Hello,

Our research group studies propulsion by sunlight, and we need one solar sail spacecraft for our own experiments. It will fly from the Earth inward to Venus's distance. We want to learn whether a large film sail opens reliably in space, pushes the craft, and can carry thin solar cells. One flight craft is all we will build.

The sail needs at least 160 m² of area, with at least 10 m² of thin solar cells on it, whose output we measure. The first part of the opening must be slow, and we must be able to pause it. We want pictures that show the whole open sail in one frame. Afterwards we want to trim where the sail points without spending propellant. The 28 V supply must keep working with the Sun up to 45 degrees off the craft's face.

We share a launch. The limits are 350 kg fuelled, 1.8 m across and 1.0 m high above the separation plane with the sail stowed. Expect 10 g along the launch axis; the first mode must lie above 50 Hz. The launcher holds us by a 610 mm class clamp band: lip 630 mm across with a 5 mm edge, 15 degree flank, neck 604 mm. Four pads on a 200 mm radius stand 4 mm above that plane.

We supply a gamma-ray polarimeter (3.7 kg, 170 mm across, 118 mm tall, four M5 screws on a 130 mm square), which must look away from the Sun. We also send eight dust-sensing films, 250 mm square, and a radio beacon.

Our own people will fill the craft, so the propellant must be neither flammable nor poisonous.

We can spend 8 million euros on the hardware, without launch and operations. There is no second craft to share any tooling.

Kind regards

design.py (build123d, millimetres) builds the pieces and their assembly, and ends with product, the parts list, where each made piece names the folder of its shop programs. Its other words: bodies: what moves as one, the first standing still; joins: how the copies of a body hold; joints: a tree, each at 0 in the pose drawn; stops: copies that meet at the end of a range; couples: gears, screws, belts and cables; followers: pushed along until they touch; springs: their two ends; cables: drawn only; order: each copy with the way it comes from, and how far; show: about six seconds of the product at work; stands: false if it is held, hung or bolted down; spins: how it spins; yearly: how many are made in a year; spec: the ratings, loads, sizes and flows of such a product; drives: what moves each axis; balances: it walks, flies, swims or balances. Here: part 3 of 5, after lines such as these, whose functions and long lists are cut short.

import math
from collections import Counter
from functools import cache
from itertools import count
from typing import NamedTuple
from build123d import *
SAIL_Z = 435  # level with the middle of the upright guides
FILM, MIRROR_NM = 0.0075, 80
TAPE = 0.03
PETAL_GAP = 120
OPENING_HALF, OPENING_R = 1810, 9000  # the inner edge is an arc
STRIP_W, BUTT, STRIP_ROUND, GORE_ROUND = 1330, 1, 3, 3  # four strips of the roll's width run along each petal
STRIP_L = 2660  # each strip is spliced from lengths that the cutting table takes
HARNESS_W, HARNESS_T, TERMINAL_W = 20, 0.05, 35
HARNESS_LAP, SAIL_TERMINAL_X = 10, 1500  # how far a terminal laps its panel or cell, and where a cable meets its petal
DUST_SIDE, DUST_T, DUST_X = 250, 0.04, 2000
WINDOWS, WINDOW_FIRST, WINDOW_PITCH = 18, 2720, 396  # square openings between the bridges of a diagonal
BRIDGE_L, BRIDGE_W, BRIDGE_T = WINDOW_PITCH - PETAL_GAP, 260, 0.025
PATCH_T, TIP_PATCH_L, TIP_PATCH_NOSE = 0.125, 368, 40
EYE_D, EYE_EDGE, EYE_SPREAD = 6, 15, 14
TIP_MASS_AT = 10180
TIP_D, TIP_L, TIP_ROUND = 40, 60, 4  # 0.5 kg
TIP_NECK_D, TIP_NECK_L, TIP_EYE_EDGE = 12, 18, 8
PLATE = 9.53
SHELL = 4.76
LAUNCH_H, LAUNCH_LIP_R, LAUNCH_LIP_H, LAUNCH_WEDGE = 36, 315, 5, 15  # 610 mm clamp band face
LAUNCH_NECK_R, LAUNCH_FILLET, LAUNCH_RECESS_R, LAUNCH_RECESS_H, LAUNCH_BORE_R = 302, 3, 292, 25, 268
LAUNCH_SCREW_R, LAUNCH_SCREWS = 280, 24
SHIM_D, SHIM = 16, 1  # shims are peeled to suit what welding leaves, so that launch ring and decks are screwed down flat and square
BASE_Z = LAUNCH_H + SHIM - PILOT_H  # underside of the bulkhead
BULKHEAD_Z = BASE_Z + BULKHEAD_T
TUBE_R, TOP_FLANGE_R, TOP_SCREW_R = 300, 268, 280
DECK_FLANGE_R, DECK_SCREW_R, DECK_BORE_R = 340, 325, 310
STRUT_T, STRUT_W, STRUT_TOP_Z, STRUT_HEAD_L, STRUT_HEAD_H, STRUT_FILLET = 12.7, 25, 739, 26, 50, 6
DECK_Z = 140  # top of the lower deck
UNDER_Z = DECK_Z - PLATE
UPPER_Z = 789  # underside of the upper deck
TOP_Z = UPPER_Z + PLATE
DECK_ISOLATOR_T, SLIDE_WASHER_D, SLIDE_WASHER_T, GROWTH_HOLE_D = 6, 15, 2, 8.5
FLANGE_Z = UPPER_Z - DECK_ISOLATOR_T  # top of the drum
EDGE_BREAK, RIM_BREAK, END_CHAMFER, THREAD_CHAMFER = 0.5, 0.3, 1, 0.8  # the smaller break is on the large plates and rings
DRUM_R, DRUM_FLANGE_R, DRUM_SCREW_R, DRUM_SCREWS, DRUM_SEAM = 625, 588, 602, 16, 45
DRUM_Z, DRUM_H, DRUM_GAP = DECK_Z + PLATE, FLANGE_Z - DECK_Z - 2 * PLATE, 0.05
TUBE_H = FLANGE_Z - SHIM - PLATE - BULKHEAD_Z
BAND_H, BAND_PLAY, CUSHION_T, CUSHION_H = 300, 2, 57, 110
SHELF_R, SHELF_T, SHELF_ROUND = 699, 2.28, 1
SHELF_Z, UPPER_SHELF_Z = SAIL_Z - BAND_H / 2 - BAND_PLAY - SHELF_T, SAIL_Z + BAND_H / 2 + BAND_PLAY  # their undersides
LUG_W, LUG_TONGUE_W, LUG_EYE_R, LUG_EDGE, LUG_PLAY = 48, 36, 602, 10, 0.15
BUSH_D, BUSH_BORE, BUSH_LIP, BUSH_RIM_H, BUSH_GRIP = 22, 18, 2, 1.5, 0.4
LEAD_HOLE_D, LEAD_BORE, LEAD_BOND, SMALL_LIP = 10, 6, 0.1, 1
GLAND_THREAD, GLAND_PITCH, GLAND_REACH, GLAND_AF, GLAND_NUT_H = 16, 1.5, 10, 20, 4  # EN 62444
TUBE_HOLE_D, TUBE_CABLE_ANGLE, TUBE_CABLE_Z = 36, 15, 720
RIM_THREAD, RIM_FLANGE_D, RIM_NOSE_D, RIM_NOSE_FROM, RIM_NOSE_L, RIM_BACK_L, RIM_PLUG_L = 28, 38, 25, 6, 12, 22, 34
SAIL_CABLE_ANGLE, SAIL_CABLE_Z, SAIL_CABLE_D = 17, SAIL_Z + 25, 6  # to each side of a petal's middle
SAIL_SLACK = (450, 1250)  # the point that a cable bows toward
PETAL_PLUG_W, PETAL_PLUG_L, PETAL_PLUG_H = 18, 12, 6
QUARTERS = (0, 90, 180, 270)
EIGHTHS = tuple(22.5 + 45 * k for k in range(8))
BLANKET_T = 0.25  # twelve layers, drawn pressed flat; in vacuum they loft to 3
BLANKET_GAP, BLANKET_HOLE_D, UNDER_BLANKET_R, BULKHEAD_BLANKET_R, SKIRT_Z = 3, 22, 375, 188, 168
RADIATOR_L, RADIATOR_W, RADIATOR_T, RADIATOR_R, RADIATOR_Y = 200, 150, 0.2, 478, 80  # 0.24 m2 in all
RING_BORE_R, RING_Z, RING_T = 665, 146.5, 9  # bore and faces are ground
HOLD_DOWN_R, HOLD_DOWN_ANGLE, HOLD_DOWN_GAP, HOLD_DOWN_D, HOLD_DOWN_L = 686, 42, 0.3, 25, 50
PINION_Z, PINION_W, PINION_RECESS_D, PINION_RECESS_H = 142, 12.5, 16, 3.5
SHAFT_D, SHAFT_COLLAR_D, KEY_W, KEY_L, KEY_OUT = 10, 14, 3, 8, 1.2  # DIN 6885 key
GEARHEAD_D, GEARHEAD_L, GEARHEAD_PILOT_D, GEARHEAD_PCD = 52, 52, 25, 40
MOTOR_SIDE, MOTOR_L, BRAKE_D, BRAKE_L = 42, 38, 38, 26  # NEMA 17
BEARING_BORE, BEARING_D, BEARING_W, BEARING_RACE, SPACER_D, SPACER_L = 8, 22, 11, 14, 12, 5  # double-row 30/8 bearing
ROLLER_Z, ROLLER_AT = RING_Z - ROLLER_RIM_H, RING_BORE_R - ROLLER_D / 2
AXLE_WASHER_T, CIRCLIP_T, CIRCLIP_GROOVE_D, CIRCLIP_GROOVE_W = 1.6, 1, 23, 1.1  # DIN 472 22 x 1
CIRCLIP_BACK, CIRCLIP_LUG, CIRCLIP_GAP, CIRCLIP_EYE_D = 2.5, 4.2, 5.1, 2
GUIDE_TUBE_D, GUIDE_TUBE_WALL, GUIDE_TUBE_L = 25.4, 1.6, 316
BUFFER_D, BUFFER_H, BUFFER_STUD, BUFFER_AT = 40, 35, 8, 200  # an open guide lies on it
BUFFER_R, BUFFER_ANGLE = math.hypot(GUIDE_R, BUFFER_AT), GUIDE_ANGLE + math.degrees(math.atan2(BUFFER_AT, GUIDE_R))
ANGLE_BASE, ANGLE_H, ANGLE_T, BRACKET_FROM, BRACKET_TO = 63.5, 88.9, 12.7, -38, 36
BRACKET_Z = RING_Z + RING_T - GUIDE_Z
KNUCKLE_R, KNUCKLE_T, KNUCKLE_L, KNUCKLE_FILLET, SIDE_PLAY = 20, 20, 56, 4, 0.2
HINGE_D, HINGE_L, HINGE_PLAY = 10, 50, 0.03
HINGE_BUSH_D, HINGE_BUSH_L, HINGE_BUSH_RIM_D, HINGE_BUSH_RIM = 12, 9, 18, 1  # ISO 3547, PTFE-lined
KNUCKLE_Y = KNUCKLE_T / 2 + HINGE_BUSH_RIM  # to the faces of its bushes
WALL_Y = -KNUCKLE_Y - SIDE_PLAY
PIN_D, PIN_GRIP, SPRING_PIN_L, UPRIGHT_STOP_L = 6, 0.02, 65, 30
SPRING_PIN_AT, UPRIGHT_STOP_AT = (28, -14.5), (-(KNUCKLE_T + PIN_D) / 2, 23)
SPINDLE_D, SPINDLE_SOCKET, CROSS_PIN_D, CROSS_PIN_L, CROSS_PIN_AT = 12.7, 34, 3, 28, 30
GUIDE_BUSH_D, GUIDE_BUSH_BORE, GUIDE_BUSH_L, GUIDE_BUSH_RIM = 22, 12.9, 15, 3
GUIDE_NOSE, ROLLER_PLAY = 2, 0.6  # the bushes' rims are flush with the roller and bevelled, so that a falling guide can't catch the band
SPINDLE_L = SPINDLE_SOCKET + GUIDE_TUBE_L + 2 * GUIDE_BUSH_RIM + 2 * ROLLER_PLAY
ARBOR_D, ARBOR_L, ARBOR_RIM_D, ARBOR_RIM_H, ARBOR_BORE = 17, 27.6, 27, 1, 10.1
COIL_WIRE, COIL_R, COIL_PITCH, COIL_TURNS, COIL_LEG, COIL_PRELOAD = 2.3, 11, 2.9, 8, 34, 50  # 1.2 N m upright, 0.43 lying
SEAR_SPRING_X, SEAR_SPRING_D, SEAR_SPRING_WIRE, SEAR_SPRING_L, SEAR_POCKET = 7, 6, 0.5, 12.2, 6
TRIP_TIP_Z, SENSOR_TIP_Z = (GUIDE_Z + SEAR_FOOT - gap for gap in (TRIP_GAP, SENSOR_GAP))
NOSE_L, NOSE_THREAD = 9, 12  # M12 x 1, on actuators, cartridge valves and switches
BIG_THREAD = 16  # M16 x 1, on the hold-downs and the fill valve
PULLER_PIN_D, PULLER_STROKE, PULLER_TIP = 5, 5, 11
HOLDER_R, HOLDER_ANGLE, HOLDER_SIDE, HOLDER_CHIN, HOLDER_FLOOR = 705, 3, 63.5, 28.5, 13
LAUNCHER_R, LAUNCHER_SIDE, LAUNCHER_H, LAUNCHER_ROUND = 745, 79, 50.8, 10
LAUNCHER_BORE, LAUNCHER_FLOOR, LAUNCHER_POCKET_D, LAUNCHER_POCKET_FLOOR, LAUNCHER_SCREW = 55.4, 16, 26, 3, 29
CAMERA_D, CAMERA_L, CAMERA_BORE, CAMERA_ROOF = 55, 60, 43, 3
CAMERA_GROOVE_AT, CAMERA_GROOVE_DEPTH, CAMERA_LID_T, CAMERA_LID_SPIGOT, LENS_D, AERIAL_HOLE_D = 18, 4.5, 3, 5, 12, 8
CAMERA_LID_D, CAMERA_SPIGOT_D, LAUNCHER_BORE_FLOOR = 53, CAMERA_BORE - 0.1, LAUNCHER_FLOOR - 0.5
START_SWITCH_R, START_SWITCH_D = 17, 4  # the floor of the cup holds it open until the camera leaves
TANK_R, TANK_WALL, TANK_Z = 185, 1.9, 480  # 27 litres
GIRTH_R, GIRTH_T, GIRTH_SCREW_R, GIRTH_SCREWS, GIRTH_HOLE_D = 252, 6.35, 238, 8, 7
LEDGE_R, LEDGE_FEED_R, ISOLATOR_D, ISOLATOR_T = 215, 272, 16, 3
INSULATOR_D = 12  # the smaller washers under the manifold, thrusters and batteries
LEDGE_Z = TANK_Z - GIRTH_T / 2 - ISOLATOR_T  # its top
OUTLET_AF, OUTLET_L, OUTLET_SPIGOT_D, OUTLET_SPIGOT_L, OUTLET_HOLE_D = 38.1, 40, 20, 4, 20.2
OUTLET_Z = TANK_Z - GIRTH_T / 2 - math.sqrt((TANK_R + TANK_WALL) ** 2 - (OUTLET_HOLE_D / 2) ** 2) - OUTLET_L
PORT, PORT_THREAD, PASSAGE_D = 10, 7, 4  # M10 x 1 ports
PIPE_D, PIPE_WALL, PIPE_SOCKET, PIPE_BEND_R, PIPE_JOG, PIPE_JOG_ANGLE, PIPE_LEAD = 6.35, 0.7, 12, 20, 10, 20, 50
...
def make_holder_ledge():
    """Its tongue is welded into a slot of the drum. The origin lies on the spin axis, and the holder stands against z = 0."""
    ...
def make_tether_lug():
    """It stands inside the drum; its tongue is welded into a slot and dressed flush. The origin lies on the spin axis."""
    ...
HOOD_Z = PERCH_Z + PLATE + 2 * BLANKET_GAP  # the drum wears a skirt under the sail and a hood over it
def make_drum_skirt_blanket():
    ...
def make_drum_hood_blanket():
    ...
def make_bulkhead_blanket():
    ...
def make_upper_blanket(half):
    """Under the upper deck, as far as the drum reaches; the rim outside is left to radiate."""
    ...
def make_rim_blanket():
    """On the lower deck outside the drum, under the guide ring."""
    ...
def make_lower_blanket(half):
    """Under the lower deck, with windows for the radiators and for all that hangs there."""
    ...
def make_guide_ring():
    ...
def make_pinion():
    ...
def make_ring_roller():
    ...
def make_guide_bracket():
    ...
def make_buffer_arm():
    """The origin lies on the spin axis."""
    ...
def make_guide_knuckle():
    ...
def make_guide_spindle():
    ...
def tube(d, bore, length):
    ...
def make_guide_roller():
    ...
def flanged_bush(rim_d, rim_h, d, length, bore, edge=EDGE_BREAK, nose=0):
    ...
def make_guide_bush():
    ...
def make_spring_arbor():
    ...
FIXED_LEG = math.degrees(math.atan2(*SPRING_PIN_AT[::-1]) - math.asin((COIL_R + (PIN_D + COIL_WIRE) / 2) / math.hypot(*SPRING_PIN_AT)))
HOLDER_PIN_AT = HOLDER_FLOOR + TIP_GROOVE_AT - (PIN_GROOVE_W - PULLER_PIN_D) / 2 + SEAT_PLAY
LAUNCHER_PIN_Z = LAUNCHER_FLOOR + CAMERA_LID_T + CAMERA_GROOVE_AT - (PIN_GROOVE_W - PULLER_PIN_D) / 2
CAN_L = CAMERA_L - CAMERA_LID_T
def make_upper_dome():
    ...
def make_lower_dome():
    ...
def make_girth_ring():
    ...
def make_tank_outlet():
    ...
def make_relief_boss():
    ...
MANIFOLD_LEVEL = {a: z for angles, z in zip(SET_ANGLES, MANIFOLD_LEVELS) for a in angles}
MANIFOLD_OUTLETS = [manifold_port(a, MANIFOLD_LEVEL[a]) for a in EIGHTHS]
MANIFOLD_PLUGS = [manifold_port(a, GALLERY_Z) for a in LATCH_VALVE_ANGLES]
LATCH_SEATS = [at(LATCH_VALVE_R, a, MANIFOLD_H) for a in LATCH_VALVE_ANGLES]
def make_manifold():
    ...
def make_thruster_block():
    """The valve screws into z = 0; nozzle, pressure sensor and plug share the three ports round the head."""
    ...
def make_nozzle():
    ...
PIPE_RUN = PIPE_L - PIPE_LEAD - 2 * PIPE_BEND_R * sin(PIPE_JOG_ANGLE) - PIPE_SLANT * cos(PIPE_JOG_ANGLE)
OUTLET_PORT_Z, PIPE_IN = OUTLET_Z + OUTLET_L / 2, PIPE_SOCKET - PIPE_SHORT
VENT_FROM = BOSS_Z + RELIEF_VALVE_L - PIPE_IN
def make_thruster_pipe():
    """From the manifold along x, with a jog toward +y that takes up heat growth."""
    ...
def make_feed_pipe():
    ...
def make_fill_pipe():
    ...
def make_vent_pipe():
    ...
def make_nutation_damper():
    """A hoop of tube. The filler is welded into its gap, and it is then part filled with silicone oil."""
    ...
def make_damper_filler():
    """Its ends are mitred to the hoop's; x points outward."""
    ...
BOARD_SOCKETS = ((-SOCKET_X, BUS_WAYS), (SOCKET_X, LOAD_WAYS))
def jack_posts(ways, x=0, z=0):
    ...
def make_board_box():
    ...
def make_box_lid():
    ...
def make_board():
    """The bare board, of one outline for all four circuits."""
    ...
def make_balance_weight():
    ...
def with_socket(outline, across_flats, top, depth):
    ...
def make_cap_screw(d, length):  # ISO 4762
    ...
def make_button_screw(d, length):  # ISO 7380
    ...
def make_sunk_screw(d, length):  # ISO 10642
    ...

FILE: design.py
@cache
def make_dowel(d, length):  # ISO 8734
    with BuildPart() as dowel:
        Cylinder(d / 2, length, align=BASE)
        chamfer(dowel.edges().filter_by(GeomType.CIRCLE), 0.1 * d)
    return dowel.part


@cache
def make_sleeve(d, bore, length):
    """Washers, spacers and bearing rings."""
    return tube(d, bore, length)


@cache
def make_nut(across_flats, d, height):  # ISO 4032, and jam nuts
    with BuildPart() as nut:
        with BuildSketch():
            RegularPolygon(across_flats / 2, 6, major_radius=False)
            Circle(d / 2, mode=Mode.SUBTRACT)
        extrude(amount=height)
    return nut.part


@cache
def make_nose_seal():  # ISO 3601 O-ring, as it lies on its groove's root
    with BuildPart() as seal:
        Torus((SEAL_ROOT_D + SEAL_CORD) / 2, SEAL_CORD / 2)
    return seal.part


@cache
def make_cable_bush(wall, hole=BUSH_D, bore=BUSH_BORE, reach=BUSH_LIP):
    """A grommet with a lip on each side of the wall."""
    lip = (hole + 2 * reach, BUSH_RIM_H)
    return turned(stepped(-wall - BUSH_RIM_H, lip, (hole + BUSH_GRIP, wall), lip, bore=bore))


@cache
def make_lead_grommet():
    """Bonded into the upper deck, with its flange on the sunward face."""
    return turned(stepped(-PLATE - BUSH_RIM_H, (LEAD_HOLE_D + 2 * BUSH_LIP, BUSH_RIM_H), (LEAD_HOLE_D - LEAD_BOND, PLATE), bore=LEAD_BORE))

@cache
def make_hinge_bush():
    return flanged_bush(HINGE_BUSH_RIM_D, HINGE_BUSH_RIM, HINGE_BUSH_D + PIN_GRIP, HINGE_BUSH_L, HINGE_D + HINGE_PLAY, 0.3)


@cache
def make_circlip():  # DIN 472, as it sits in its groove
    r, eye = CIRCLIP_GROOVE_D / 2, CIRCLIP_GAP / 2 + CIRCLIP_EYE_D
    with BuildPart() as clip:
        with BuildSketch():
            Circle(r)
            with Locations((0, -0.2 * CIRCLIP_BACK)):
                Circle(r - 0.8 * CIRCLIP_BACK, mode=Mode.SUBTRACT)
            with Locations((0, CIRCLIP_LUG - r)):
                Rectangle(2 * (eye + CIRCLIP_EYE_D), CIRCLIP_LUG, align=(Align.CENTER, Align.MAX))
            Circle(r, mode=Mode.INTERSECT)
            Rectangle(CIRCLIP_GAP, 2 * r, align=(Align.CENTER, Align.MAX), mode=Mode.SUBTRACT)
            with Locations([(x, CIRCLIP_LUG - r - 0.7 * CIRCLIP_EYE_D) for x in (eye, -eye)]):
                Circle(CIRCLIP_EYE_D / 2, mode=Mode.SUBTRACT)
        extrude(amount=CIRCLIP_T)
    return clip.part


@cache
def make_buffer():
    return turned(stepped(-BUFFER_STUD, (8, BUFFER_STUD), (BUFFER_D, BUFFER_H)))


@cache
def make_gearhead():
    """It hangs under its mounting face, z = 0. Alone, it is the case of the travel switch."""
    with BuildPart() as case:
        Cylinder(GEARHEAD_D / 2, GEARHEAD_L, align=HANG)
        Cylinder(GEARHEAD_PILOT_D / 2 - 0.02, 3, align=BASE)
        Cylinder(SHAFT_COLLAR_D / 2 + 0.03, 2 * SHAFT_SEAT, mode=Mode.SUBTRACT)
        with Locations(circle_of(GEARHEAD_PCD / 2, 4)):
            Cylinder(2, 10, align=HANG, mode=Mode.SUBTRACT)
    return case.part


@cache
def make_gearmotor_case():
    """Gearhead, stepper, then brake and encoder."""
    with BuildPart() as case:
        add(make_gearhead())
        with BuildSketch(Plane.XY.offset(-GEARHEAD_L)) as stator:
            Rectangle(MOTOR_SIDE, MOTOR_SIDE)
            chamfer(stator.vertices(), 5)
        extrude(amount=-MOTOR_L)
        with Locations((0, 0, -GEARHEAD_L - MOTOR_L)):
            Cylinder(BRAKE_D / 2, BRAKE_L, align=HANG)
    return case.part


SHAFT_SEAT, SHAFT_STEP = 25, PINION_Z - UNDER_Z
SHAFT_END = SHAFT_STEP + PINION_W - PINION_RECESS_H - 0.3


@cache
def make_gearmotor_shaft():
    with BuildPart() as shaft:
        add(turned(stepped(-SHAFT_SEAT, (SHAFT_COLLAR_D, SHAFT_SEAT + SHAFT_STEP), (SHAFT_D, SHAFT_END - SHAFT_STEP))))
        with BuildSketch(Plane.YZ.offset(SHAFT_D / 2 + KEY_OUT)):  # its key
            with Locations((0, (SHAFT_STEP + SHAFT_END) / 2)):
                SlotOverall(KEY_L, KEY_W, rotation=90)
        extrude(amount=-KEY_W)
        with Locations((0, 0, SHAFT_END)):
            Cylinder(2, 10, align=HANG, mode=Mode.SUBTRACT)
    return shaft.part


@cache
def make_actuator_case(d, length, stroke, guide=0):
    """A solenoid or pin puller; its nose screws in toward -z, and guide is the length of the pin's sleeve beyond it."""
    with BuildPart() as case:
        add(turned(stepped(-NOSE_L - guide, *([(8, guide)] if guide else []), (NOSE_THREAD, NOSE_L), (16, 6), (d, length - 6))))
        with BuildSketch():
            RegularPolygon(17 / 2, 6, major_radius=False)
        extrude(amount=6)
        add(turned(stepped(-NOSE_L - guide, (PULLER_PIN_D + 0.06, NOSE_L + guide + 19 - stroke), (12.1, 21 + stroke))), mode=Mode.SUBTRACT)
    return case.part


@cache
def make_actuator_pin(tip):
    """Drawn in, with its tip that far beyond the case's seat."""
    with BuildPart() as pin:
        add(turned(stepped(-tip, (PULLER_PIN_D, tip + 19), (12, 21))))
        chamfer(pin.edges().sort_by(Axis.Z)[0], 0.5)
    return pin.part


@cache
def make_barrel(thread, reach, hexagon, *steps, bore=0, pipe=False):
    """A unit that screws in toward -z by its hexagon, with a body of (diameter, length) steps; pipe gives its end a ferrule."""
    with BuildPart() as unit:
        add(turned(stepped(-reach, (thread, reach), (hexagon - 1, 6), *steps, bore=bore)))
        with BuildSketch():
            RegularPolygon(hexagon / 2, 6, major_radius=False)
            if bore:
                Circle(bore / 2, mode=Mode.SUBTRACT)
        extrude(amount=6)
        if pipe:
            with Locations((0, 0, 6 + sum(length for _, length in steps))):
                Cylinder(PIPE_D / 2, PIPE_SOCKET, align=HANG, mode=Mode.SUBTRACT)
    return unit.part


def make_tube_fitting():
    return make_barrel(PORT, PORT_THREAD, 14, (10, 5), (14, FITTING_L - 11), bore=PASSAGE_D, pipe=True)


def make_filter():
    return make_barrel(PORT, PORT_THREAD, 19, (22, FILTER_L - 22), (10, 5), (14, 11), bore=PASSAGE_D, pipe=True)


def make_thruster_valve():
    return make_barrel(PORT, PORT_THREAD, 17, (VALVE_D, VALVE_L - 22), (10, 5), (14, 11), bore=PASSAGE_D, pipe=True)


def make_pressure_sensor():
    return make_barrel(PORT, PORT_THREAD, 17, (16, SENSOR_L - SENSOR_GLAND_L - 6), (SENSOR_GLAND_D, SENSOR_GLAND_L))


def make_relief_valve():
    return make_barrel(PORT, PORT_THREAD, 17, (19, RELIEF_VALVE_L - 22), (10, 5), (14, 11), bore=PASSAGE_D, pipe=True)


def make_cord_grip():
    """A cable gland, with its cap nut drawn down on the cable."""
    return make_barrel(GLAND_THREAD, GLAND_REACH, GLAND_AF, (GLAND_THREAD, 3), (GLAND_AF, 9), (14, 3), bore=SAIL_CABLE_D)


@cache
def make_fill_valve():
    """Its cap faces outward, and its ferrule goes in through the thread's hole."""
    with BuildPart() as valve:
        add(make_barrel(BIG_THREAD, FILL_VALVE_REACH - 16, 22, (12, 10), (15, 12)))
        add(turned(stepped(-FILL_VALVE_REACH, (14, 11), (10, 5))))
        with Locations((0, 0, -FILL_VALVE_REACH)):
            Cylinder(PIPE_D / 2, PIPE_SOCKET, align=BASE, mode=Mode.SUBTRACT)
            Cylinder(PASSAGE_D / 2, FILL_VALVE_REACH, align=BASE, mode=Mode.SUBTRACT)
    return valve.part


@cache
def make_vent_port():
    """The fill valve's body, with two opposed outlets that give no thrust."""
    with BuildPart() as vent:
        add(make_fill_valve())
        Cylinder(PASSAGE_D / 2, 14, align=BASE, mode=Mode.SUBTRACT)
        with Locations(Pos(0, 0, 11) * OUTWARD):
            Cylinder(PASSAGE_D / 2 - 0.3, BIG_THREAD, mode=Mode.SUBTRACT)
    return vent.part


HOLD_DOWN_REACH = RING_Z - HOLD_DOWN_GAP - UNDER_Z


@cache
def make_hold_down():
    """For launch its notched bolt draws the ring down onto its nose. Heated, it parts the bolt and draws the shank in; the ring springs clear."""
    with BuildPart() as unit:
        add(make_barrel(BIG_THREAD, HOLD_DOWN_REACH, 22, (HOLD_DOWN_D, HOLD_DOWN_L - 6)))
        with Locations((0, 0, -HOLD_DOWN_REACH)):
            Cylinder(CLEARANCE[5] / 2, 4, align=BASE, mode=Mode.SUBTRACT)
    return unit.part


@cache
def make_hold_down_bolt():
    """The end that stays in the ring."""
    return turned(stepped(0.5, (5, RING_T - 0.5)))


@cache
def make_latch_sensor():
    """Threaded all along: it is screwed in to its gap, and locked there by a nut."""
    return turned(stepped(UNDER_Z - SENSOR_TIP_Z, (PROXIMITY_D, SENSOR_TIP_Z - UNDER_Z + SWITCH_BODY_L)))


def make_separation_switch():
    return make_barrel(NOSE_THREAD, SWITCH_REACH, 17, (14, 18), (5, BASE_Z - 24))


def make_service_socket():
    """With its shorting plug or its cap."""
    return make_barrel(NOSE_THREAD, NOSE_L, 19, (ARMING_NECK_D, 12), (22, 24))


@cache
def make_latch_valve():
    """A cartridge: gas enters round its nose and leaves by the tip, and the O-ring on the nose parts the two."""
    with BuildPart() as valve:
        add(make_barrel(NOSE_THREAD, NOSE_L, 17, (28, LATCH_VALVE_L - 6)))
        nose = (SEAL_BORE - 0.05, SEAL_GROOVE_W), (SEAL_ROOT_D, SEAL_GROOVE_W), (SEAL_BORE - 0.05, SEAL_AT - SEAL_GROOVE_W / 2)
        add(turned(stepped(-SEAL_AT - 1.5 * SEAL_GROOVE_W, *nose)))
        chamfer(valve.edges().sort_by(Axis.Z)[0], EDGE_BREAK)
        with Locations((0, 0, GALLERY_Z - MANIFOLD_H)):
            Cylinder(PASSAGE_D / 2 - 0.2, SEAL_BORE + 1, rotation=(0, 90, 0), mode=Mode.SUBTRACT)
            Cylinder(PASSAGE_D / 2 - 0.4, SEAL_DEPTH, align=HANG, mode=Mode.SUBTRACT)
    return valve.part


@cache
def make_kick_plunger():
    return with_socket(stepped(-HOLDER_FLOOR - 2.5, (2.7, 3), (6, 20)), 3, 20.5 - HOLDER_FLOOR, 3)


@cache
def make_port_plug():  # DIN 908
    return with_socket(stepped(-8, (PORT, 8), (14, 3)), 5, 3, 5)


@cache
def make_porous_fill():
    """Stainless foam sheets stacked to the tank's shape, with a vapour well from the outlet to the relief valve."""
    with BuildPart() as fill:
        with BuildSketch(Plane.XZ):
            SlotCenterToCenter(GIRTH_T, 2 * TANK_R - 0.2, rotation=90)
            split(bisect_by=Plane.YZ)
            Rectangle(OUTLET_AF, 4 * TANK_R, mode=Mode.SUBTRACT)
        revolve(axis=Axis.Z)
    return fill.part


@cache
def make_tank_heater():
    with BuildPart() as heater:
        with BuildSketch(Plane.XZ):
            Circle(TANK_R + TANK_WALL + HEATER_T)
            Circle(TANK_R + TANK_WALL + 0.05, mode=Mode.SUBTRACT)
            with Locations((0, HEATER_FROM)):
                Rectangle(2 * TANK_R, HEATER_W, align=Align.MIN, mode=Mode.INTERSECT)
        revolve(axis=Axis.Z)
    return heater.part


@cache
def make_manifold_heater():
    return turned(stepped(-HEATER_T, (MANIFOLD_HEATER_D, HEATER_T)))


PIPE_HEATER_L, FEED_HEATER_L = PIPE_RUN - 2 * PIPE_SOCKET, FEED_LOOP_R - 2 * PIPE_BEND_R - 4


def make_pipe_heater(length, on=PIPE_D):
    """A sleeve of heater foil in a blanket of aluminised film."""
    return make_sleeve(PIPE_HEATER_D, on + SLEEVE_PLAY, length)


def make_feed_pipe_liner():
    return make_sleeve(LINER_D, PIPE_D + SLEEVE_PLAY, FEED_HEATER_L + 2 * LINER_LAP)


@cache
def make_saddle_clip():
    with BuildPart() as clip:
        with BuildSketch(Plane.XZ):
            with Locations((0, DAMPER_D / 2)):
                Circle(DAMPER_D / 2 + CLIP_T)
                Rectangle(2 * DAMPER_D, DAMPER_D, align=(Align.CENTER, Align.MAX), mode=Mode.SUBTRACT)
                Circle(DAMPER_D / 2, mode=Mode.SUBTRACT)
            with Locations((-DAMPER_D / 2, 0)):
                Rectangle(CLIP_T, DAMPER_D / 2, align=(Align.MAX, Align.MIN))
                Rectangle(CLIP_REACH, CLIP_T, align=(Align.MAX, Align.MIN))
        extrude(amount=CLIP_W / 2, both=True)
        with Locations((-CLIP_REACH, 0)):
            Hole(CLEARANCE[5] / 2)
    return clip.part


def dsub_shell(ways, grip=0):
    with BuildSketch() as shell:
        Trapezoid(DSUB[ways][2], SOCKET_SHELL_W - grip, 80, rotation=90)
        fillet(shell.vertices(), 2.5)
    return shell.sketch


@cache
def make_socket(ways=BUS_WAYS):
    """Its jack posts go on through the board, and are soldered there."""
    with BuildPart() as socket:
        Box(SOCKET_W, DSUB[ways][0], SOCKET_H, align=BASE)
        extrude(dsub_shell(ways), amount=2 * SOCKET_H)
        with Locations(jack_posts(ways)):
            Cylinder(JACK_POST_D / 2, 2 * SOCKET_H, align=BASE)
            Cylinder(BOARD_HOLE_D / 2 - 0.1, 2 * BOARD_T, align=HANG)
        with Locations(jack_posts(ways, z=2 * SOCKET_H)):
            Cylinder(JACK_D / 2, JACK_REACH + 1, align=HANG, mode=Mode.SUBTRACT)
    return socket.part


@cache
def make_plug(ways=BUS_WAYS):
    """It stands on the socket's flange."""
    flange, posts, _ = DSUB[ways]
    with BuildPart() as plug:
        Box(PLUG_W, flange + 2, PLUG_SHOULDER, align=BASE)
        with BuildSketch(Plane.YZ) as hood:
            Rectangle(posts - 8, PLUG_H, align=(Align.CENTER, Align.MIN))
            chamfer(hood.vertices().group_by(Axis.Y)[-1], 5)
        extrude(amount=PLUG_W / 2, both=True)
        extrude(dsub_shell(ways, PLUG_GRIP), amount=SOCKET_H + 0.5, mode=Mode.SUBTRACT)
        with Locations(jack_posts(ways)):
            Cylinder(JACK_POST_D / 2 + 0.4, SOCKET_H + 0.5, align=BASE, mode=Mode.SUBTRACT)
            Cylinder(JACK_D / 2 + 0.2, PLUG_SHOULDER, align=BASE, mode=Mode.SUBTRACT)
    return plug.part


JACKSCREW_L = PLUG_SHOULDER - SOCKET_H + JACK_REACH


@cache
def make_jackscrew():
    return with_socket(stepped(-JACKSCREW_L, (JACK_D, JACKSCREW_L), (5.5, PLUG_H - PLUG_SHOULDER)), 2.4, PLUG_H - PLUG_SHOULDER, 2)


@cache
def make_coax_plug():
    """z = 0 lies on its socket's end."""
    with BuildPart() as plug:
        with BuildSketch(Plane.XY.offset(-SMA_THREAD_L)):
            RegularPolygon(8 / 2, 6, major_radius=False)
        extrude(amount=SMA_THREAD_L + 3)
        Cylinder(3, COAX_PLUG_L, align=BASE)
        Cylinder(SMA_D / 2, SMA_THREAD_L, align=HANG, mode=Mode.SUBTRACT)
    return plug.part


RIM_FLANGE_Z, GLAND_NUT_Z = (math.sqrt((DRUM_R - SHELL) ** 2 - (d / 2) ** 2) - DRUM_R for d in (RIM_FLANGE_D, GLAND_AF))  # on the hollow wall


@cache
def make_rim_socket():
    """A jam-nut socket that goes through the drum from inside; z = 0 lies on the drum's outer face."""
    return turned(stepped(-RIM_BACK_L, (RIM_NOSE_D, RIM_BACK_L + RIM_FLANGE_Z - 3), (RIM_FLANGE_D, 3), (RIM_THREAD, RIM_NOSE_FROM - RIM_FLANGE_Z),
                          (RIM_NOSE_D, RIM_NOSE_L)))


@cache
def make_rim_plug():
    """Its coupling ring begins at z = 0."""
    with BuildPart() as plug:
        add(turned(stepped(0, (RIM_NOSE_D + 7, 20), (18, RIM_PLUG_L - 20))))
        Cylinder(RIM_NOSE_D / 2, RIM_NOSE_L - 1, align=BASE, mode=Mode.SUBTRACT)
    return plug.part


@cache
def make_petal_socket():
    """It lies on the flat cable, and its nose points along -y."""
    with BuildPart() as socket:
        Box(PETAL_PLUG_W, PETAL_PLUG_L, PETAL_PLUG_H, align=BASE)
        with Locations((0, -PETAL_PLUG_L / 2, PETAL_PLUG_H / 2)):
            Box(PETAL_PLUG_W - 4, 8, PETAL_PLUG_H - 2)
    return socket.part


@cache
def make_petal_plug():
    with BuildPart() as plug:
        Box(PETAL_PLUG_W, PETAL_PLUG_L, PETAL_PLUG_H, align=BASE)
        with Locations((0, PETAL_PLUG_L / 2, PETAL_PLUG_H / 2)):
            Box(PETAL_PLUG_W - 4, 9, PETAL_PLUG_H - 2 - PLUG_GRIP, mode=Mode.SUBTRACT)
    return plug.part


def coax_sockets(number, z):
    return [Pos(COAX_X - k * COAX_SPACING, 0, z) for k in range(number)]


@cache
def make_bay_unit(height, coax=0):
    """A flanged equipment case with a D-sub socket on top, and that number of SMA sockets."""
    with BuildPart() as unit:
        with BuildSketch():
            RectangleRounded(BOX_FOOT_L, BOX_W, BOX_ROUND)
            with Locations(corners(BAY_SCREW_X, BAY_SCREW_Y)):
                Circle(CLEARANCE[5] / 2, mode=Mode.SUBTRACT)
        extrude(amount=BOX_FOOT_T)
        with BuildSketch():
            RectangleRounded(BOX_L, BOX_W - 4, BOX_ROUND)
        extrude(amount=height)
        with Locations((-SOCKET_X, 0, height)):
            add(make_socket())
        for place in coax_sockets(coax, height):
            with Locations(place):
                Cylinder(SMA_D / 2, SMA_L, align=BASE)
    return unit.part


@cache
def make_footed_unit(length, width, holes, screw, outline):
    """An instrument or antenna: a round body of (radius, z) on a foot with screw holes at (x, y)."""
    with BuildPart() as unit:
        with BuildSketch():
            RectangleRounded(length, width, 8)
            with Locations(list(holes)):
                Circle(CLEARANCE[screw] / 2, mode=Mode.SUBTRACT)
        extrude(amount=FOOT_T)
        add(turned(outline))
    return unit.part


def make_polarimeter():
    r, foot = POLARIMETER_D / 2, POLARIMETER_D + 4
    return make_footed_unit(foot, foot, tuple(flat(corners(PAYLOAD_SCREW, PAYLOAD_SCREW))), 5, ((0, 0), (r, 0), (r, POLARIMETER_H - 25),
            (r - 25, POLARIMETER_H), (0, POLARIMETER_H)))


ANTENNA_SOCKET = ((0, -ANTENNA_SMA_L), (SMA_D / 2, -ANTENNA_SMA_L), (SMA_D / 2, 0))  # it reaches through the deck


def make_patch_antenna():
    return make_footed_unit(164, 164, tuple(flat(corners(PAYLOAD_SCREW, PAYLOAD_SCREW))), 5, (*ANTENNA_SOCKET, (PATCH_ANTENNA_R, 0),
            (PATCH_ANTENNA_R, 22), (PATCH_ANTENNA_R - 6, 28), (0, 28)))


def make_low_gain_antenna():
    return make_footed_unit(ANTENNA_SIDE, ANTENNA_SIDE, tuple(flat(corners(ANTENNA_SCREW, ANTENNA_SCREW))), 4, (*ANTENNA_SOCKET, (ANTENNA_STEM_R, 0),
            (ANTENNA_STEM_R, 35), (32, 45), (32, 58), (16, ANTENNA_H), (0, ANTENNA_H)))


@cache
def make_camera_aerial():
    with BuildPart() as aerial:
        add(make_barrel(NOSE_THREAD, NOSE_L, 17, (AERIAL_D, 4)))
        Cylinder(SMA_D / 2, ANTENNA_SMA_L, align=HANG)
    return aerial.part


def sun_sensor(*head):
    """Its lead leaves by a recess in its foot, over the deck's grommet."""
    with BuildPart() as sensor:
        add(make_footed_unit(56, 78, tuple(flat(sides(SUN_SCREW_Y))), 4, ((0, 0), (25, 0), *head)))
        Cylinder(BUSH_D / 2 + 2 * BUSH_LIP, SUN_RECESS_H, align=BASE, mode=Mode.SUBTRACT)
    return sensor.part


@cache
def make_slit_sun_sensor():
    with BuildPart() as sensor:
        add(sun_sensor((25, 36), (18, 46), (0, 46)))
        with Locations((0, 0, 40)):
            Box(60, 1.5, 10, align=BASE, mode=Mode.SUBTRACT)
    return sensor.part


@cache
def make_fine_sun_sensor():
    return sun_sensor((25, 26), (12, 26), (4, 20), (0, 20))


@cache
def make_fixed_camera():
    """Its back is z = 0."""
    with BuildPart() as camera:
        with BuildSketch():
            RectangleRounded(WATCH_BODY, WATCH_BODY, 4)
        extrude(amount=30)
        add(turned([(0, 30), (11, 30), (11, 42), (15, 50), (12, 50), (9, 47), (0, 49)]))
        with Locations(sides(WATCH_SCREW_Y)):
            Cylinder(2, 10, align=BASE, mode=Mode.SUBTRACT)
    return camera.part


@cache
def make_camera_module():
    """Lens, sensor, primary cell, transmitter and stub aerial, and the start switch's plunger; z = 0 lies on the lid's spigot."""
    depth = CAN_L - CAMERA_ROOF - CAMERA_LID_SPIGOT - 0.1
    with BuildPart() as module:
        add(turned(stepped(-CAMERA_LID_SPIGOT - 2, (LENS_D - 0.2, CAMERA_LID_SPIGOT + 2), (CAMERA_BORE - 0.4, 5), (30, depth - 10),
                           (CAMERA_BORE - 0.4, 5), (7, 6), (2, 25))))
        with Locations((START_SWITCH_R, 0)):
            Cylinder(START_SWITCH_D / 2, CAMERA_LID_SPIGOT + CAMERA_LID_T + LAUNCHER_FLOOR - LAUNCHER_BORE_FLOOR, align=HANG)
    return module.part


# ================================================================ where the copies stand
# The sail's layers, from the shaded face up.
PETALS = [Rot(0, 0, q) * Pos(0, 0, SAIL_Z) for q in QUARTERS]
ON_FILM, ON_TAPE, ON_BAND, ON_HARNESS = FILM, FILM + TAPE, FILM + 2 * TAPE, FILM + TAPE + HARNESS_T
STRIPS = [Pos(x + STRIP_L / 2, row_y(row) + STRIP_W / 2) for row in range(4) for x in row_butts(row)[:-1]]
END_GORES = {side: [Pos(side * k * STRIP_L / 2, k * STRIP_W) for k in range(3)] for side in (1, -1)}
DUST_SENSORS = [Pos(x, row_y(2), -TAPE - DUST_T) for x in (DUST_X, -DUST_X)]
DIAGONALS = [at(0, 45 + q, SAIL_Z + ON_TAPE) for q in QUARTERS]
BRIDGES = [Pos(WINDOW_FIRST + (k + 0.5) * WINDOW_PITCH, 0) for k in range(WINDOWS - 1)]
INNER_PATCH_AT, TIP_PATCH_AT = WINDOW_FIRST - WINDOW_PITCH / 2, WINDOW_FIRST + (WINDOWS - 1) * WINDOW_PITCH + PETAL_GAP / 2
LUGS = [at(0, q, SAIL_Z - SHELL / 2) for q in QUARTERS]
INNER_EYE_AT, TIP_EYE_AT = INNER_PATCH_AT - BRIDGE_L / 2 + EYE_EDGE, TIP_PATCH_AT + TIP_PATCH_L - EYE_EDGE
TIP_TETHER_SPAN = TIP_MASS_AT - TIP_L / 2 - TIP_NECK_L + TIP_EYE_EDGE - TIP_EYE_AT
SAIL_TERMINAL = Vector(SAIL_TERMINAL_X, math.sqrt((OPENING_R + TRUNK_INNER + HARNESS_W / 2) ** 2 - SAIL_TERMINAL_X**2) - OPENING_R + OPENING_HALF)
SAIL_TERMINAL_TURN = (SAIL_TERMINAL - Vector(SAIL_SLACK)).get_angle(Vector(0, 1))
PETAL_SOCKETS = each_of(PETALS, [Pos(side * SAIL_TERMINAL.X, SAIL_TERMINAL.Y, ON_HARNESS) * Rot(0, 0, -side * SAIL_TERMINAL_TURN) for side in (1, -1)])
TETHER_ENDS = [(Vector(spot(at(LUG_EYE_R, 45 + q + side * 45, SAIL_Z), y=-side * EYE_SPREAD)), Vector(spot(at(INNER_EYE_AT, 45 + q, SAIL_Z),
        y=side * EYE_SPREAD))) for q in QUARTERS for side in (-1, 1)]
TETHERS = [Plane(origin=a, x_dir=b - a, z_dir=UP).location for a, b in TETHER_ENDS]
SHACKLE_AT = (TETHER_ENDS[0][1] - TETHER_ENDS[0][0]).length - loop_centre(PATCH_T)
TIP_MASSES = [at(TIP_MASS_AT + TIP_L / 2, 45 + q, SAIL_Z) * Rot(0, -90, 0) for q in QUARTERS]

INWARD = Rot(-90, 0, 0)  # turns z onto +y
RADIAL = Plane(origin=(0, 0, 0), x_dir=(0, 1, 0), z_dir=(1, 0, 0)).location  # z outward, y up
TANK = Pos(0, 0, TANK_Z)
FILTER, FILL_PORT = Pos(0, OUTLET_AF / 2, OUTLET_PORT_Z) * INWARD, Pos(0, -OUTLET_AF / 2, OUTLET_PORT_Z) * UPRIGHT
VENT_PIPE = Plane(origin=(0, 0, VENT_FROM), x_dir=UP, z_dir=(-1, 0, 0)).location
FEED_HEATER = Pos(0, (FEED_LOOP_R - FEED_HEATER_L) / 2, FEED_LOOP_Z) * INWARD
MANIFOLD = Pos(0, 0, MANIFOLD_Z)
TANK_SENSOR = MANIFOLD * MANIFOLD_PLUGS[0]  # on the gallery ahead of the latching valves
FITTINGS = [MANIFOLD * p for p in (*MANIFOLD_OUTLETS, Pos(0, 0, MANIFOLD_H))]
PIPES = [at(PIPE_FROM, a, MANIFOLD_Z + MANIFOLD_LEVEL[a]) * (UPRIGHT if a in SET_ANGLES[0] else INWARD) for a in EIGHTHS]
PIPE_HEATERS = [at(PIPE_FROM + PIPE_L - PIPE_RUN + PIPE_SOCKET / 2, a, PIPE_Z) * OUTWARD for a in EIGHTHS]
THRUSTER_VALVES = [p * Pos(-THRUSTER_T / 2, 0) * Rot(0, -90, 0) for p in THRUSTERS]
AHEAD, BEHIND, BELOW = Pos(0, THRUSTER_HEAD / 2) * INWARD, Pos(0, -THRUSTER_HEAD / 2) * UPRIGHT, Pos(0, 0, -THRUSTER_HEAD / 2) * FLIP
AXIAL, SPIN_UP, SPIN_DOWN = (BELOW, BEHIND, AHEAD), (BEHIND, BELOW, AHEAD), (AHEAD, BELOW, BEHIND)  # ports of nozzle, sensor and plug
NOZZLES, NOZZLE_SENSORS, SPARE_PORTS = zip(*([p * q for q in use] for p, use in zip(THRUSTERS, 2 * (AXIAL, SPIN_DOWN, AXIAL, SPIN_UP))))
FILLER = at(DAMPER_R, FILLER_ANGLE, BASE_Z - FILLER_H)
PORT_PLUGS = [*SPARE_PORTS, MANIFOLD * MANIFOLD_PLUGS[1], FILLER * FLIP]

# The bays are filled so that the craft balances on its spin axis
BAY = {"weight": 0, "valve": 1, "release": 2, "power": 3, "battery A": 4, "panel": 5, "instrument": 6, "gyro": 7,
       "heater": 8, "computer": 9, "battery B": 10, "beacon": 11, "transponder": 12, "amplifier": 13, "image": 14, "motor": 15}
BOXED, BATTERIES = ("power", "computer", "release", "valve", "heater", "motor", "panel"), ("battery A", "battery B")
UNIT_H = {"battery A": 140, "battery B": 140, "transponder": 80, "amplifier": 50, "gyro": 90, "image": 60, "instrument": 75,
          "beacon": 55}
UNIT_COAX = {"amplifier": 5, "transponder": 1, "beacon": 1, "image": 1}
BAY_AT = {name: BAY_PLACES[k] * Pos(0, 0, ISOLATOR_T * (name in BATTERIES)) for name, k in BAY.items()}
BOXES = [BAY_AT[name] for name in BOXED]
BOARDS = [p * Pos(0, 0, BOX_LEDGE) for p in BOXES]
BUS_SOCKETS, LOAD_SOCKETS = ([p * Pos(x, 0, BOARD_T) for p in BOARDS] for x, _ in BOARD_SOCKETS)
PLUGS = [p * Pos(0, 0, SOCKET_H) for p in (*BUS_SOCKETS, *(BAY_AT[name] * Pos(-SOCKET_X, 0, h) for name, h in UNIT_H.items()))]
LOAD_PLUGS = [p * Pos(0, 0, SOCKET_H) for p in LOAD_SOCKETS]
JACKSCREWS = each_of(PLUGS, jack_posts(BUS_WAYS, z=PLUG_SHOULDER)) + each_of(LOAD_PLUGS, jack_posts(LOAD_WAYS, z=PLUG_SHOULDER))
RADIO_PLUGS = {name: each_of([BAY_AT[name]], coax_sockets(number, UNIT_H[name] + SMA_L)) for name, number in UNIT_COAX.items()}
ANTENNA_PLUGS = [p * Pos(0, 0, -ANTENNA_SMA_L) * FLIP for p in (PATCH_ANTENNA, *ANTENNAS, AERIAL)]
COAX_PLUGS = [*(p for places in RADIO_PLUGS.values() for p in places), *ANTENNA_PLUGS]
BAY_SCREW_PLACES = [p for name in BAY for p in each_of([BAY_AT[name]], corners(BAY_SCREW_X, BAY_SCREW_Y, WEIGHT_T if name == "weight" else BOX_FOOT_T))]
# Glass epoxy washers keep the heated parts from the cold structure.
INSULATORS = [*(at(MANIFOLD_SCREW_R, q, BULKHEAD_Z) for q in QUARTERS), *(p * Pos(0, 0, -PLATE - ISOLATOR_T) for p in THRUSTER_SCREWS),
              *each_of([BAY_PLACES[BAY[name]] for name in BATTERIES], corners(BAY_SCREW_X, BAY_SCREW_Y))]

PINIONS = [p * Pos(0, 0, SHAFT_STEP) for p in GEARED]
AXLES = [p * Pos(0, 0, AXLE_WASHER_T) for p in ROLLERS]
GUIDE_TUBE_AT = KNUCKLE_L + ROLLER_PLAY + GUIDE_BUSH_RIM

GUIDE_TIP = KNUCKLE_L - SPINDLE_SOCKET + SPINDLE_L
GUIDE_BUSHES = [Pos(GUIDE_TUBE_AT - GUIDE_BUSH_RIM, 0) * OUTWARD, Pos(GUIDE_TUBE_AT + GUIDE_TUBE_L + GUIDE_BUSH_RIM, 0) * Rot(0, -90, 0)]
HINGE_BUSHES = [Pos(0, -KNUCKLE_Y) * INWARD, Pos(0, KNUCKLE_Y) * UPRIGHT]
ARBOR_Y = KNUCKLE_Y + ARBOR_L + 0.1
COIL_Y = ARBOR_Y - ARBOR_RIM_H - COIL_WIRE / 2 - 0.4  # of the fixed leg
GUIDE_SPRING = UPRIGHT * Pos(0, 0, -COIL_Y) * Rot(0, 0, FIXED_LEG + 90)
SEAR_SPRING_Z = BRACKET_Z + ANGLE_T - SEAR_POCKET
TIP_PULLERS = [p * Pos(HOLDER_PIN_AT, 0, -HOLDER_CHIN) * FLIP for p in HOLDERS]
CAMERA_PULLERS = [p * Pos(0, LAUNCHER_SIDE / 2, LAUNCHER_PIN_Z) * INWARD for p in LAUNCHERS]
CAMERAS = [p * Pos(0, 0, LAUNCHER_FLOOR) for p in LAUNCHERS]
DRUM_BUSHES, PULLER_BUSHES, CORD_GRIPS, RIM_SOCKETS = ([at(DRUM_R, a + half, DRUM_Z + z) * OUTWARD for half in (0, 180) for a, z in holes]
                                                       for holes in (GROMMET_HOLES, PULLER_HOLES, GRIP_HOLES, RIM_HOLES))
GLAND_NUTS = [p * Pos(0, 0, GLAND_NUT_Z) * FLIP for p in CORD_GRIPS]
RIM_PLUGS = [p * Pos(0, 0, RIM_NOSE_FROM + 1) for p in RIM_SOCKETS]
HOODS = [at(0, q, HOOD_Z) for q in QUARTERS]
SHELVES, CUSHIONS, SKIRTS = ([at(0, half, z) for z in heights for half in (0, 180)] for heights in (
    (SHELF_Z, UPPER_SHELF_Z), (SHELF_Z + SHELF_T, UPPER_SHELF_Z - CUSHION_H), (SKIRT_Z,)))
TUBE_BUSHES = [at(TUBE_R, TUBE_CABLE_ANGLE + q, TUBE_CABLE_Z) * OUTWARD for q in QUARTERS]
WALL_BUSHES = DRUM_BUSHES + PULLER_BUSHES + TUBE_BUSHES


def in_wall(x, z):
    return Pos(x, WALL_Y - ANGLE_T, z) * INWARD


def make_radio_unit(name):
    return make_bay_unit(UNIT_H[name], UNIT_COAX[name])


if __name__ == "__main__":
    assembly = Compound(children=[
        Location() * make_launch_ring(),  # Launch ring-1
        Pos(0, 0, BASE_Z) * make_bulkhead(),  # Bulkhead-1
        Pos(0, 0, BULKHEAD_Z) * make_load_tube(),  # Load tube-1
        Pos(0, 0, UNDER_Z - PLATE) * make_deck_flange(),  # Deck flange-1
        Pos(0, 0, BULKHEAD_Z + TUBE_H) * make_top_flange(),  # Top flange-1
        *[p * UPRIGHT * Pos(0, 0, -SHELL / 2) * make_gusset() for p in GUSSETS],  # Gusset
        *[at(0, a) * UPRIGHT * Pos(0, 0, -STRUT_T / 2) * make_deck_strut() for a in EIGHTHS],  # Deck strut
        *[p * make_sleeve(SHIM_D, 6.4, SHIM) for p in STRUT_SCREWS],  # Strut shim
        *[p * Pos(0, 0, -PLATE) * FLIP * make_cap_screw(6, 25) for p in STRUT_SCREWS],  # Strut screw
        *[p * Pos(0, 0, FLANGE_Z - TOP_Z - SHIM) * make_sleeve(SHIM_D, 5.5, SHIM) for p in TUBE_TOP_SCREWS],  # Deck shim
        *[p * make_sleeve(SHIM_D, 6.4, SHIM) for p in circle_of(LAUNCH_SCREW_R, LAUNCH_SCREWS, LAUNCH_H)],  # Launch ring shim
        *[p * FLIP * make_cap_screw(6, 25) for p in circle_of(LAUNCH_SCREW_R, LAUNCH_SCREWS, LAUNCH_RECESS_H)],  # Launch ring screw
        Pos(0, 0, UNDER_Z) * make_lower_deck(DECK_HALVES["Lower deck drive half"]),  # Lower deck drive half-1
        Pos(0, 0, UNDER_Z) * make_lower_deck(DECK_HALVES["Lower deck antenna half"]),  # Lower deck antenna half-1
        *[p * make_cap_screw(6, 18) for p in circle_of(DECK_SCREW_R, 12, DECK_Z)],  # Deck screw
        *[p * make_cable_bush(PLATE) for p in FEEDS + UPPER_FEEDS + LEDGE_FEEDS],  # Deck grommet
        *[p * make_lead_grommet() for p in LEAD_FEEDS],  # Lead grommet
        Pos(0, 0, DECK_Z) * make_drum_flange(),  # Drum flange-1
        Pos(0, 0, FLANGE_Z - PLATE) * make_drum_top_flange(),  # Drum top flange-1
        *[at(0, half, DRUM_Z) * make_drum_shell() for half in (0, 180)],  # Drum shell
        *[p * make_tether_lug() for p in LUGS],  # Tether lug
        *[p * make_sail_shelf() for p in SHELVES],  # Sail shelf
        *[p * make_sail_cushion() for p in CUSHIONS],  # Sail cushion
        *[p * make_holder_ledge() for p in PERCHES],  # Holder ledge
        *[p * make_cable_bush(SHELL) for p in WALL_BUSHES],  # Wall grommet
        *[p * make_cord_grip() for p in CORD_GRIPS],  # Cord grip
        *[p * make_nut(GLAND_AF, GLAND_THREAD, GLAND_NUT_H) for p in GLAND_NUTS],  # Cord grip nut
        *[p * make_rim_socket() for p in RIM_SOCKETS],  # Rim socket
        *[p * make_nut(36, RIM_THREAD, 5) for p in RIM_SOCKETS],  # Rim socket nut
        *[p * make_rim_plug() for p in RIM_PLUGS],  # Rim plug
        *[p * FLIP * make_cap_screw(5, 16) for p in circle_of(DRUM_SCREW_R, DRUM_SCREWS, UNDER_Z)],  # Drum screw
        Pos(0, 0, UPPER_Z) * make_upper_deck(DECK_HALVES["Upper deck antenna half"]),  # Upper deck antenna half-1
        Pos(0, 0, UPPER_Z) * make_upper_deck(DECK_HALVES["Upper deck sensor half"]),  # Upper deck sensor half-1
        *[p * Pos(0, 0, FLANGE_Z - TOP_Z) * make_sleeve(ISOLATOR_D, CLEARANCE[5], DECK_ISOLATOR_T) for p in UPPER_SCREWS],  # Deck isolator
        *[p * make_sleeve(SLIDE_WASHER_D, CLEARANCE[5], SLIDE_WASHER_T) for p in UPPER_SCREWS],  # Slide washer
        *[p * Pos(0, 0, SLIDE_WASHER_T) * make_button_screw(5, 30) for p in UPPER_SCREWS],  # Upper deck screw

        Pos(0, 0, UPPER_Z - BLANKET_T) * make_upper_blanket(DECK_HALVES["Upper deck antenna half"]),  # Upper blanket antenna half-1
        Pos(0, 0, UPPER_Z - BLANKET_T) * make_upper_blanket(DECK_HALVES["Upper deck sensor half"]),  # Upper blanket sensor half-1
        Pos(0, 0, UNDER_Z - BLANKET_T) * make_lower_blanket(DECK_HALVES["Lower deck drive half"]),  # Lower blanket drive half-1
        Pos(0, 0, UNDER_Z - BLANKET_T) * make_lower_blanket(DECK_HALVES["Lower deck antenna half"]),  # Lower blanket antenna half-1
        *[at(0, half, DECK_Z) * make_rim_blanket() for half in (0, 180)],  # Rim blanket
        *[p * make_drum_skirt_blanket() for p in SKIRTS],  # Drum skirt blanket
        *[p * make_drum_hood_blanket() for p in HOODS],  # Drum hood blanket
        Pos(0, 0, BASE_Z - BLANKET_T) * make_bulkhead_blanket(),  # Bulkhead blanket-1
        *[p * make_laminate(RADIATOR_L, RADIATOR_W, RADIATOR_T) for p in RADIATORS],  # Radiator

        MANIFOLD * make_manifold(),  # Manifold-1
        MANIFOLD * make_manifold_heater(),  # Manifold heater-1
        *[p * make_sleeve(INSULATOR_D, CLEARANCE[5], ISOLATOR_T) for p in INSULATORS],  # Insulating washer
        *[p * make_cap_screw(5, 25) for p in MANIFOLD_SCREWS],  # Manifold screw
        *[p * make_tube_fitting() for p in (*FITTINGS, FILL_PORT)],  # Tube fitting
        *[MANIFOLD * p * make_latch_valve() for p in LATCH_SEATS],  # Latching valve
        *[MANIFOLD * p * Pos(0, 0, -SEAL_AT) * make_nose_seal() for p in LATCH_SEATS],  # Nose seal
        *[p * make_port_plug() for p in PORT_PLUGS],  # Port plug
        Pos(0, 0, LEDGE_Z - PLATE) * make_tank_ledge(),  # Tank ledge-1
        *[p * make_sleeve(ISOLATOR_D, CLEARANCE[6], ISOLATOR_T) for p in TANK_SEATS],  # Tank isolator
        *[p * Pos(0, 0, ISOLATOR_T + GIRTH_T) * make_cap_screw(6, 18) for p in TANK_SEATS],  # Tank screw
        TANK * Pos(0, 0, -GIRTH_T / 2) * make_girth_ring(),  # Tank girth ring-1
        TANK * Pos(0, 0, GIRTH_T / 2) * make_upper_dome(),  # Tank upper dome-1
        TANK * Pos(0, 0, -GIRTH_T / 2) * FLIP * make_lower_dome(),  # Tank lower dome-1
        TANK * make_porous_fill(),  # Porous fill-1
        TANK * Pos(0, 0, -GIRTH_T / 2) * FLIP * make_tank_heater(),  # Tank heater-1
        Pos(0, 0, OUTLET_Z) * make_tank_outlet(),  # Tank outlet-1
        Pos(0, 0, BOSS_Z) * FLIP * make_relief_boss(),  # Relief boss-1
        Pos(0, 0, BOSS_Z) * make_relief_valve(),  # Relief valve-1
        VENT_PIPE * make_vent_pipe(),  # Vent pipe-1
        TANK * Pos(0, FILL_R, GIRTH_T / 2) * make_cable_bush(GIRTH_T, VENT_HOLE_D, PIPE_D, SMALL_LIP),  # Pipe grommet-1
        VENT * make_vent_port(),  # Vent port-1
        FILL_VALVE * make_fill_valve(),  # Fill valve-1
        at(0, 180, OUTLET_PORT_Z) * RADIAL * make_fill_pipe(),  # Fill pipe-1
        FILTER * make_filter(),  # Filter-1
        Pos(0, 0, OUTLET_PORT_Z) * RADIAL * make_feed_pipe(),  # Feed pipe-1
        FEED_HEATER * Pos(0, 0, -LINER_LAP) * make_feed_pipe_liner(),  # Feed pipe liner-1
        FEED_HEATER * make_pipe_heater(FEED_HEATER_L, LINER_D),  # Feed pipe heater-1
        *[p * make_thruster_pipe() for p in PIPES],  # Thruster pipe
        *[p * make_pipe_heater(PIPE_HEATER_L) for p in PIPE_HEATERS],  # Pipe heater
        *[p * RADIAL * Pos(0, 0, -THRUSTER_T / 2) * make_thruster_block() for p in THRUSTERS],  # Thruster block
        *[p * make_thruster_valve() for p in THRUSTER_VALVES],  # Thruster valve
        *[p * make_nozzle() for p in NOZZLES],  # Nozzle
        *[p * make_pressure_sensor() for p in (*NOZZLE_SENSORS, TANK_SENSOR)],  # Pressure sensor
        *[p * make_cap_screw(5, 20) for p in THRUSTER_SCREWS],  # Thruster screw
        at(0, FILLER_ANGLE + FILLER_GAP / 2, BASE_Z - DAMPER_D / 2) * make_nutation_damper(),  # Nutation damper-1
        FILLER * make_damper_filler(),  # Damper filler-1
        *[p * make_saddle_clip() for p in CLIPS],  # Damper clip
        *[p * Pos(-CLIP_REACH, 0, CLIP_T) * make_cap_screw(5, 12) for p in CLIPS],  # Clip screw
        *[p * make_separation_switch() for p in SEPARATION_SWITCHES],  # Separation switch

        *[p * make_board_box() for p in BOXES],  # Board box
        BOARDS[0] * make_board(),  # Power board-1
        BOARDS[1] * make_board(),  # Computer board-1
        *[p * make_board() for p in BOARDS[2:5]],  # Switch board
        *[p * make_board() for p in BOARDS[5:]],  # Bridge board
        *[p * make_socket() for p in BUS_SOCKETS],  # Board socket
        *[p * make_socket(LOAD_WAYS) for p in LOAD_SOCKETS],  # Load socket
        *[p * make_cap_screw(3, 6) for p in each_of(BOARDS, corners(BOARD_SCREW_X, BOARD_SCREW_Y, BOARD_T))],  # Board screw
        *[p * Pos(0, 0, BOX_H) * make_box_lid() for p in BOXES],  # Box lid
        *[p * make_cap_screw(3, 8) for p in each_of(BOXES, corners(LID_SCREW_X, LID_SCREW_Y, BOX_H + LID_T))],  # Lid screw
        *[BAY_AT[name] * make_bay_unit(UNIT_H[name]) for name in BATTERIES],  # Battery
        BAY_AT["transponder"] * make_radio_unit("transponder"),  # Transponder-1
        BAY_AT["amplifier"] * make_radio_unit("amplifier"),  # Radio amplifier-1
        BAY_AT["beacon"] * make_radio_unit("beacon"),  # Interferometry beacon-1
        BAY_AT["gyro"] * make_bay_unit(UNIT_H["gyro"]),  # Rate gyro unit-1
        BAY_AT["image"] * make_radio_unit("image"),  # Image processor-1
        BAY_AT["instrument"] * make_bay_unit(UNIT_H["instrument"]),  # Instrument electronics-1
        BAY_AT["weight"] * make_balance_weight(),  # Balance weight-1
        *[p * make_cap_screw(5, 14) for p in BAY_SCREW_PLACES],  # Bay screw
        *[p * make_plug() for p in PLUGS],  # Harness plug
        *[p * make_plug(LOAD_WAYS) for p in LOAD_PLUGS],  # Load plug
        *[p * make_jackscrew() for p in JACKSCREWS],  # Jackscrew
        *[p * make_coax_plug() for p in COAX_PLUGS],  # Coax plug
        POLARIMETER * make_polarimeter(),  # Gamma-ray polarimeter-1
        PATCH_ANTENNA * make_patch_antenna(),  # Medium-gain antenna-1
        *[p * make_cap_screw(5, 12) for p in PAYLOAD_SCREWS],  # Payload screw
        *[p * make_low_gain_antenna() for p in ANTENNAS],  # Low-gain antenna
        *[p * make_cap_screw(4, 12) for p in ANTENNA_SCREWS],  # Antenna screw
        AERIAL * make_camera_aerial(),  # Camera aerial-1
        ARMING * make_service_socket(),  # Arming plug-1
        BATTERY_PLUG * make_service_socket(),  # Battery plug-1
        UMBILICAL * make_service_socket(),  # Umbilical socket-1

        MOTOR * make_gearmotor_case(),  # Ring motor-1
        MOTOR * make_gearmotor_shaft(),  # Ring motor shaft-1
        TRAVEL_SWITCH * make_gearhead(),  # Travel switch-1
        TRAVEL_SWITCH * make_gearmotor_shaft(),  # Travel switch shaft-1
        *[p * make_sunk_screw(4, 16) for p in MOTOR_SCREWS],  # Motor screw
        *[p * make_pinion() for p in PINIONS],  # Pinion
        *[p * Pos(0, 0, PINION_W - PINION_RECESS_H) * make_sleeve(12, 4.3, 1) for p in PINIONS],  # Pinion washer
        *[p * Pos(0, 0, PINION_W - PINION_RECESS_H + 1) * make_button_screw(4, 8) for p in PINIONS],  # Pinion screw with thread lock
        *[p * make_hold_down() for p in HOLD_DOWNS],  # Hold-down
        *[p * make_hold_down_bolt() for p in HOLD_DOWN_ENDS],  # Hold-down bolt
        Pos(0, 0, RING_Z) * make_guide_ring(),  # Guide ring-1
        *[p * Pos(0, 0, ROLLER_Z - DECK_Z) * make_ring_roller() for p in ROLLERS],  # Ring roller
        *[p * Pos(0, 0, SPACER_L) * make_sleeve(BEARING_D, BEARING_RACE + 0.04, BEARING_W) for p in AXLES],  # Bearing outer ring
        *[p * Pos(0, 0, SPACER_L) * make_sleeve(BEARING_RACE, BEARING_BORE, BEARING_W) for p in AXLES],  # Bearing inner ring
        *[p * Pos(0, 0, SPACER_L - CIRCLIP_GROOVE_W) * make_circlip() for p in AXLES],  # Circlip
        *[p * make_sleeve(SPACER_D, BEARING_BORE + 0.2, SPACER_L) for p in AXLES],  # Roller spacer
        *[p * make_sleeve(16, 8.4, AXLE_WASHER_T) for p in (*ROLLERS, *(p * Pos(0, 0, -PLATE) * FLIP for p in ROLLERS))],  # Axle washer
        *[p * Pos(0, 0, SPACER_L + BEARING_W) * make_cap_screw(BEARING_BORE, 40) for p in AXLES],  # Roller axle
        *[p * Pos(0, 0, -PLATE - AXLE_WASHER_T) * FLIP * make_nut(13, BEARING_BORE, 6.8) for p in ROLLERS],  # Axle nut
        *[g * make_guide_bracket() for g in GUIDES],  # Guide bracket
        *[p * make_cap_screw(5, 20) for p in BRACKET_SCREWS],  # Bracket screw
        *[p * make_buffer_arm() for p in BUFFER_ARMS],  # Buffer arm
        *[p * make_cap_screw(5, 16) for p in ARM_SCREWS],  # Buffer arm screw
        *[p * Pos(BUFFER_R, 0, PLATE) * make_buffer() for p in BUFFER_ARMS],  # Guide buffer
        *[g * in_wall(*SPRING_PIN_AT) * make_dowel(PIN_D, SPRING_PIN_L) for g in GUIDES],  # Spring pin
        *[g * in_wall(*UPRIGHT_STOP_AT) * make_dowel(PIN_D, UPRIGHT_STOP_L) for g in GUIDES],  # Upright stop
        *[g * UPRIGHT * Pos(0, 0, -KNUCKLE_T / 2) * make_guide_knuckle() for g in GUIDES],  # Guide knuckle
        *[p * make_hinge_bush() for p in each_of(GUIDES, HINGE_BUSHES)],  # Hinge bush
        *[g * Pos(KNUCKLE_L - SPINDLE_SOCKET, 0) * OUTWARD * make_guide_spindle() for g in GUIDES],  # Guide spindle
        *[g * Pos(CROSS_PIN_AT, -KNUCKLE_T / 2) * INWARD * make_dowel(CROSS_PIN_D, CROSS_PIN_L) for g in GUIDES],  # Cross pin

        *[g * Pos(GUIDE_TUBE_AT, 0) * OUTWARD * make_guide_roller() for g in GUIDES],  # Guide roller
        *[p * make_guide_bush() for p in each_of(GUIDES, GUIDE_BUSHES)],  # Guide bush
        *[g * Pos(GUIDE_TIP, 0) * OUTWARD * make_sleeve(18, 6.4, 1.6) for g in GUIDES],  # Spindle washer
        *[g * Pos(GUIDE_TIP + 1.6, 0) * OUTWARD * make_button_screw(6, 12) for g in GUIDES],  # Spindle screw
        *[g * Pos(0, ARBOR_Y) * UPRIGHT * make_spring_arbor() for g in GUIDES],  # Spring arbor
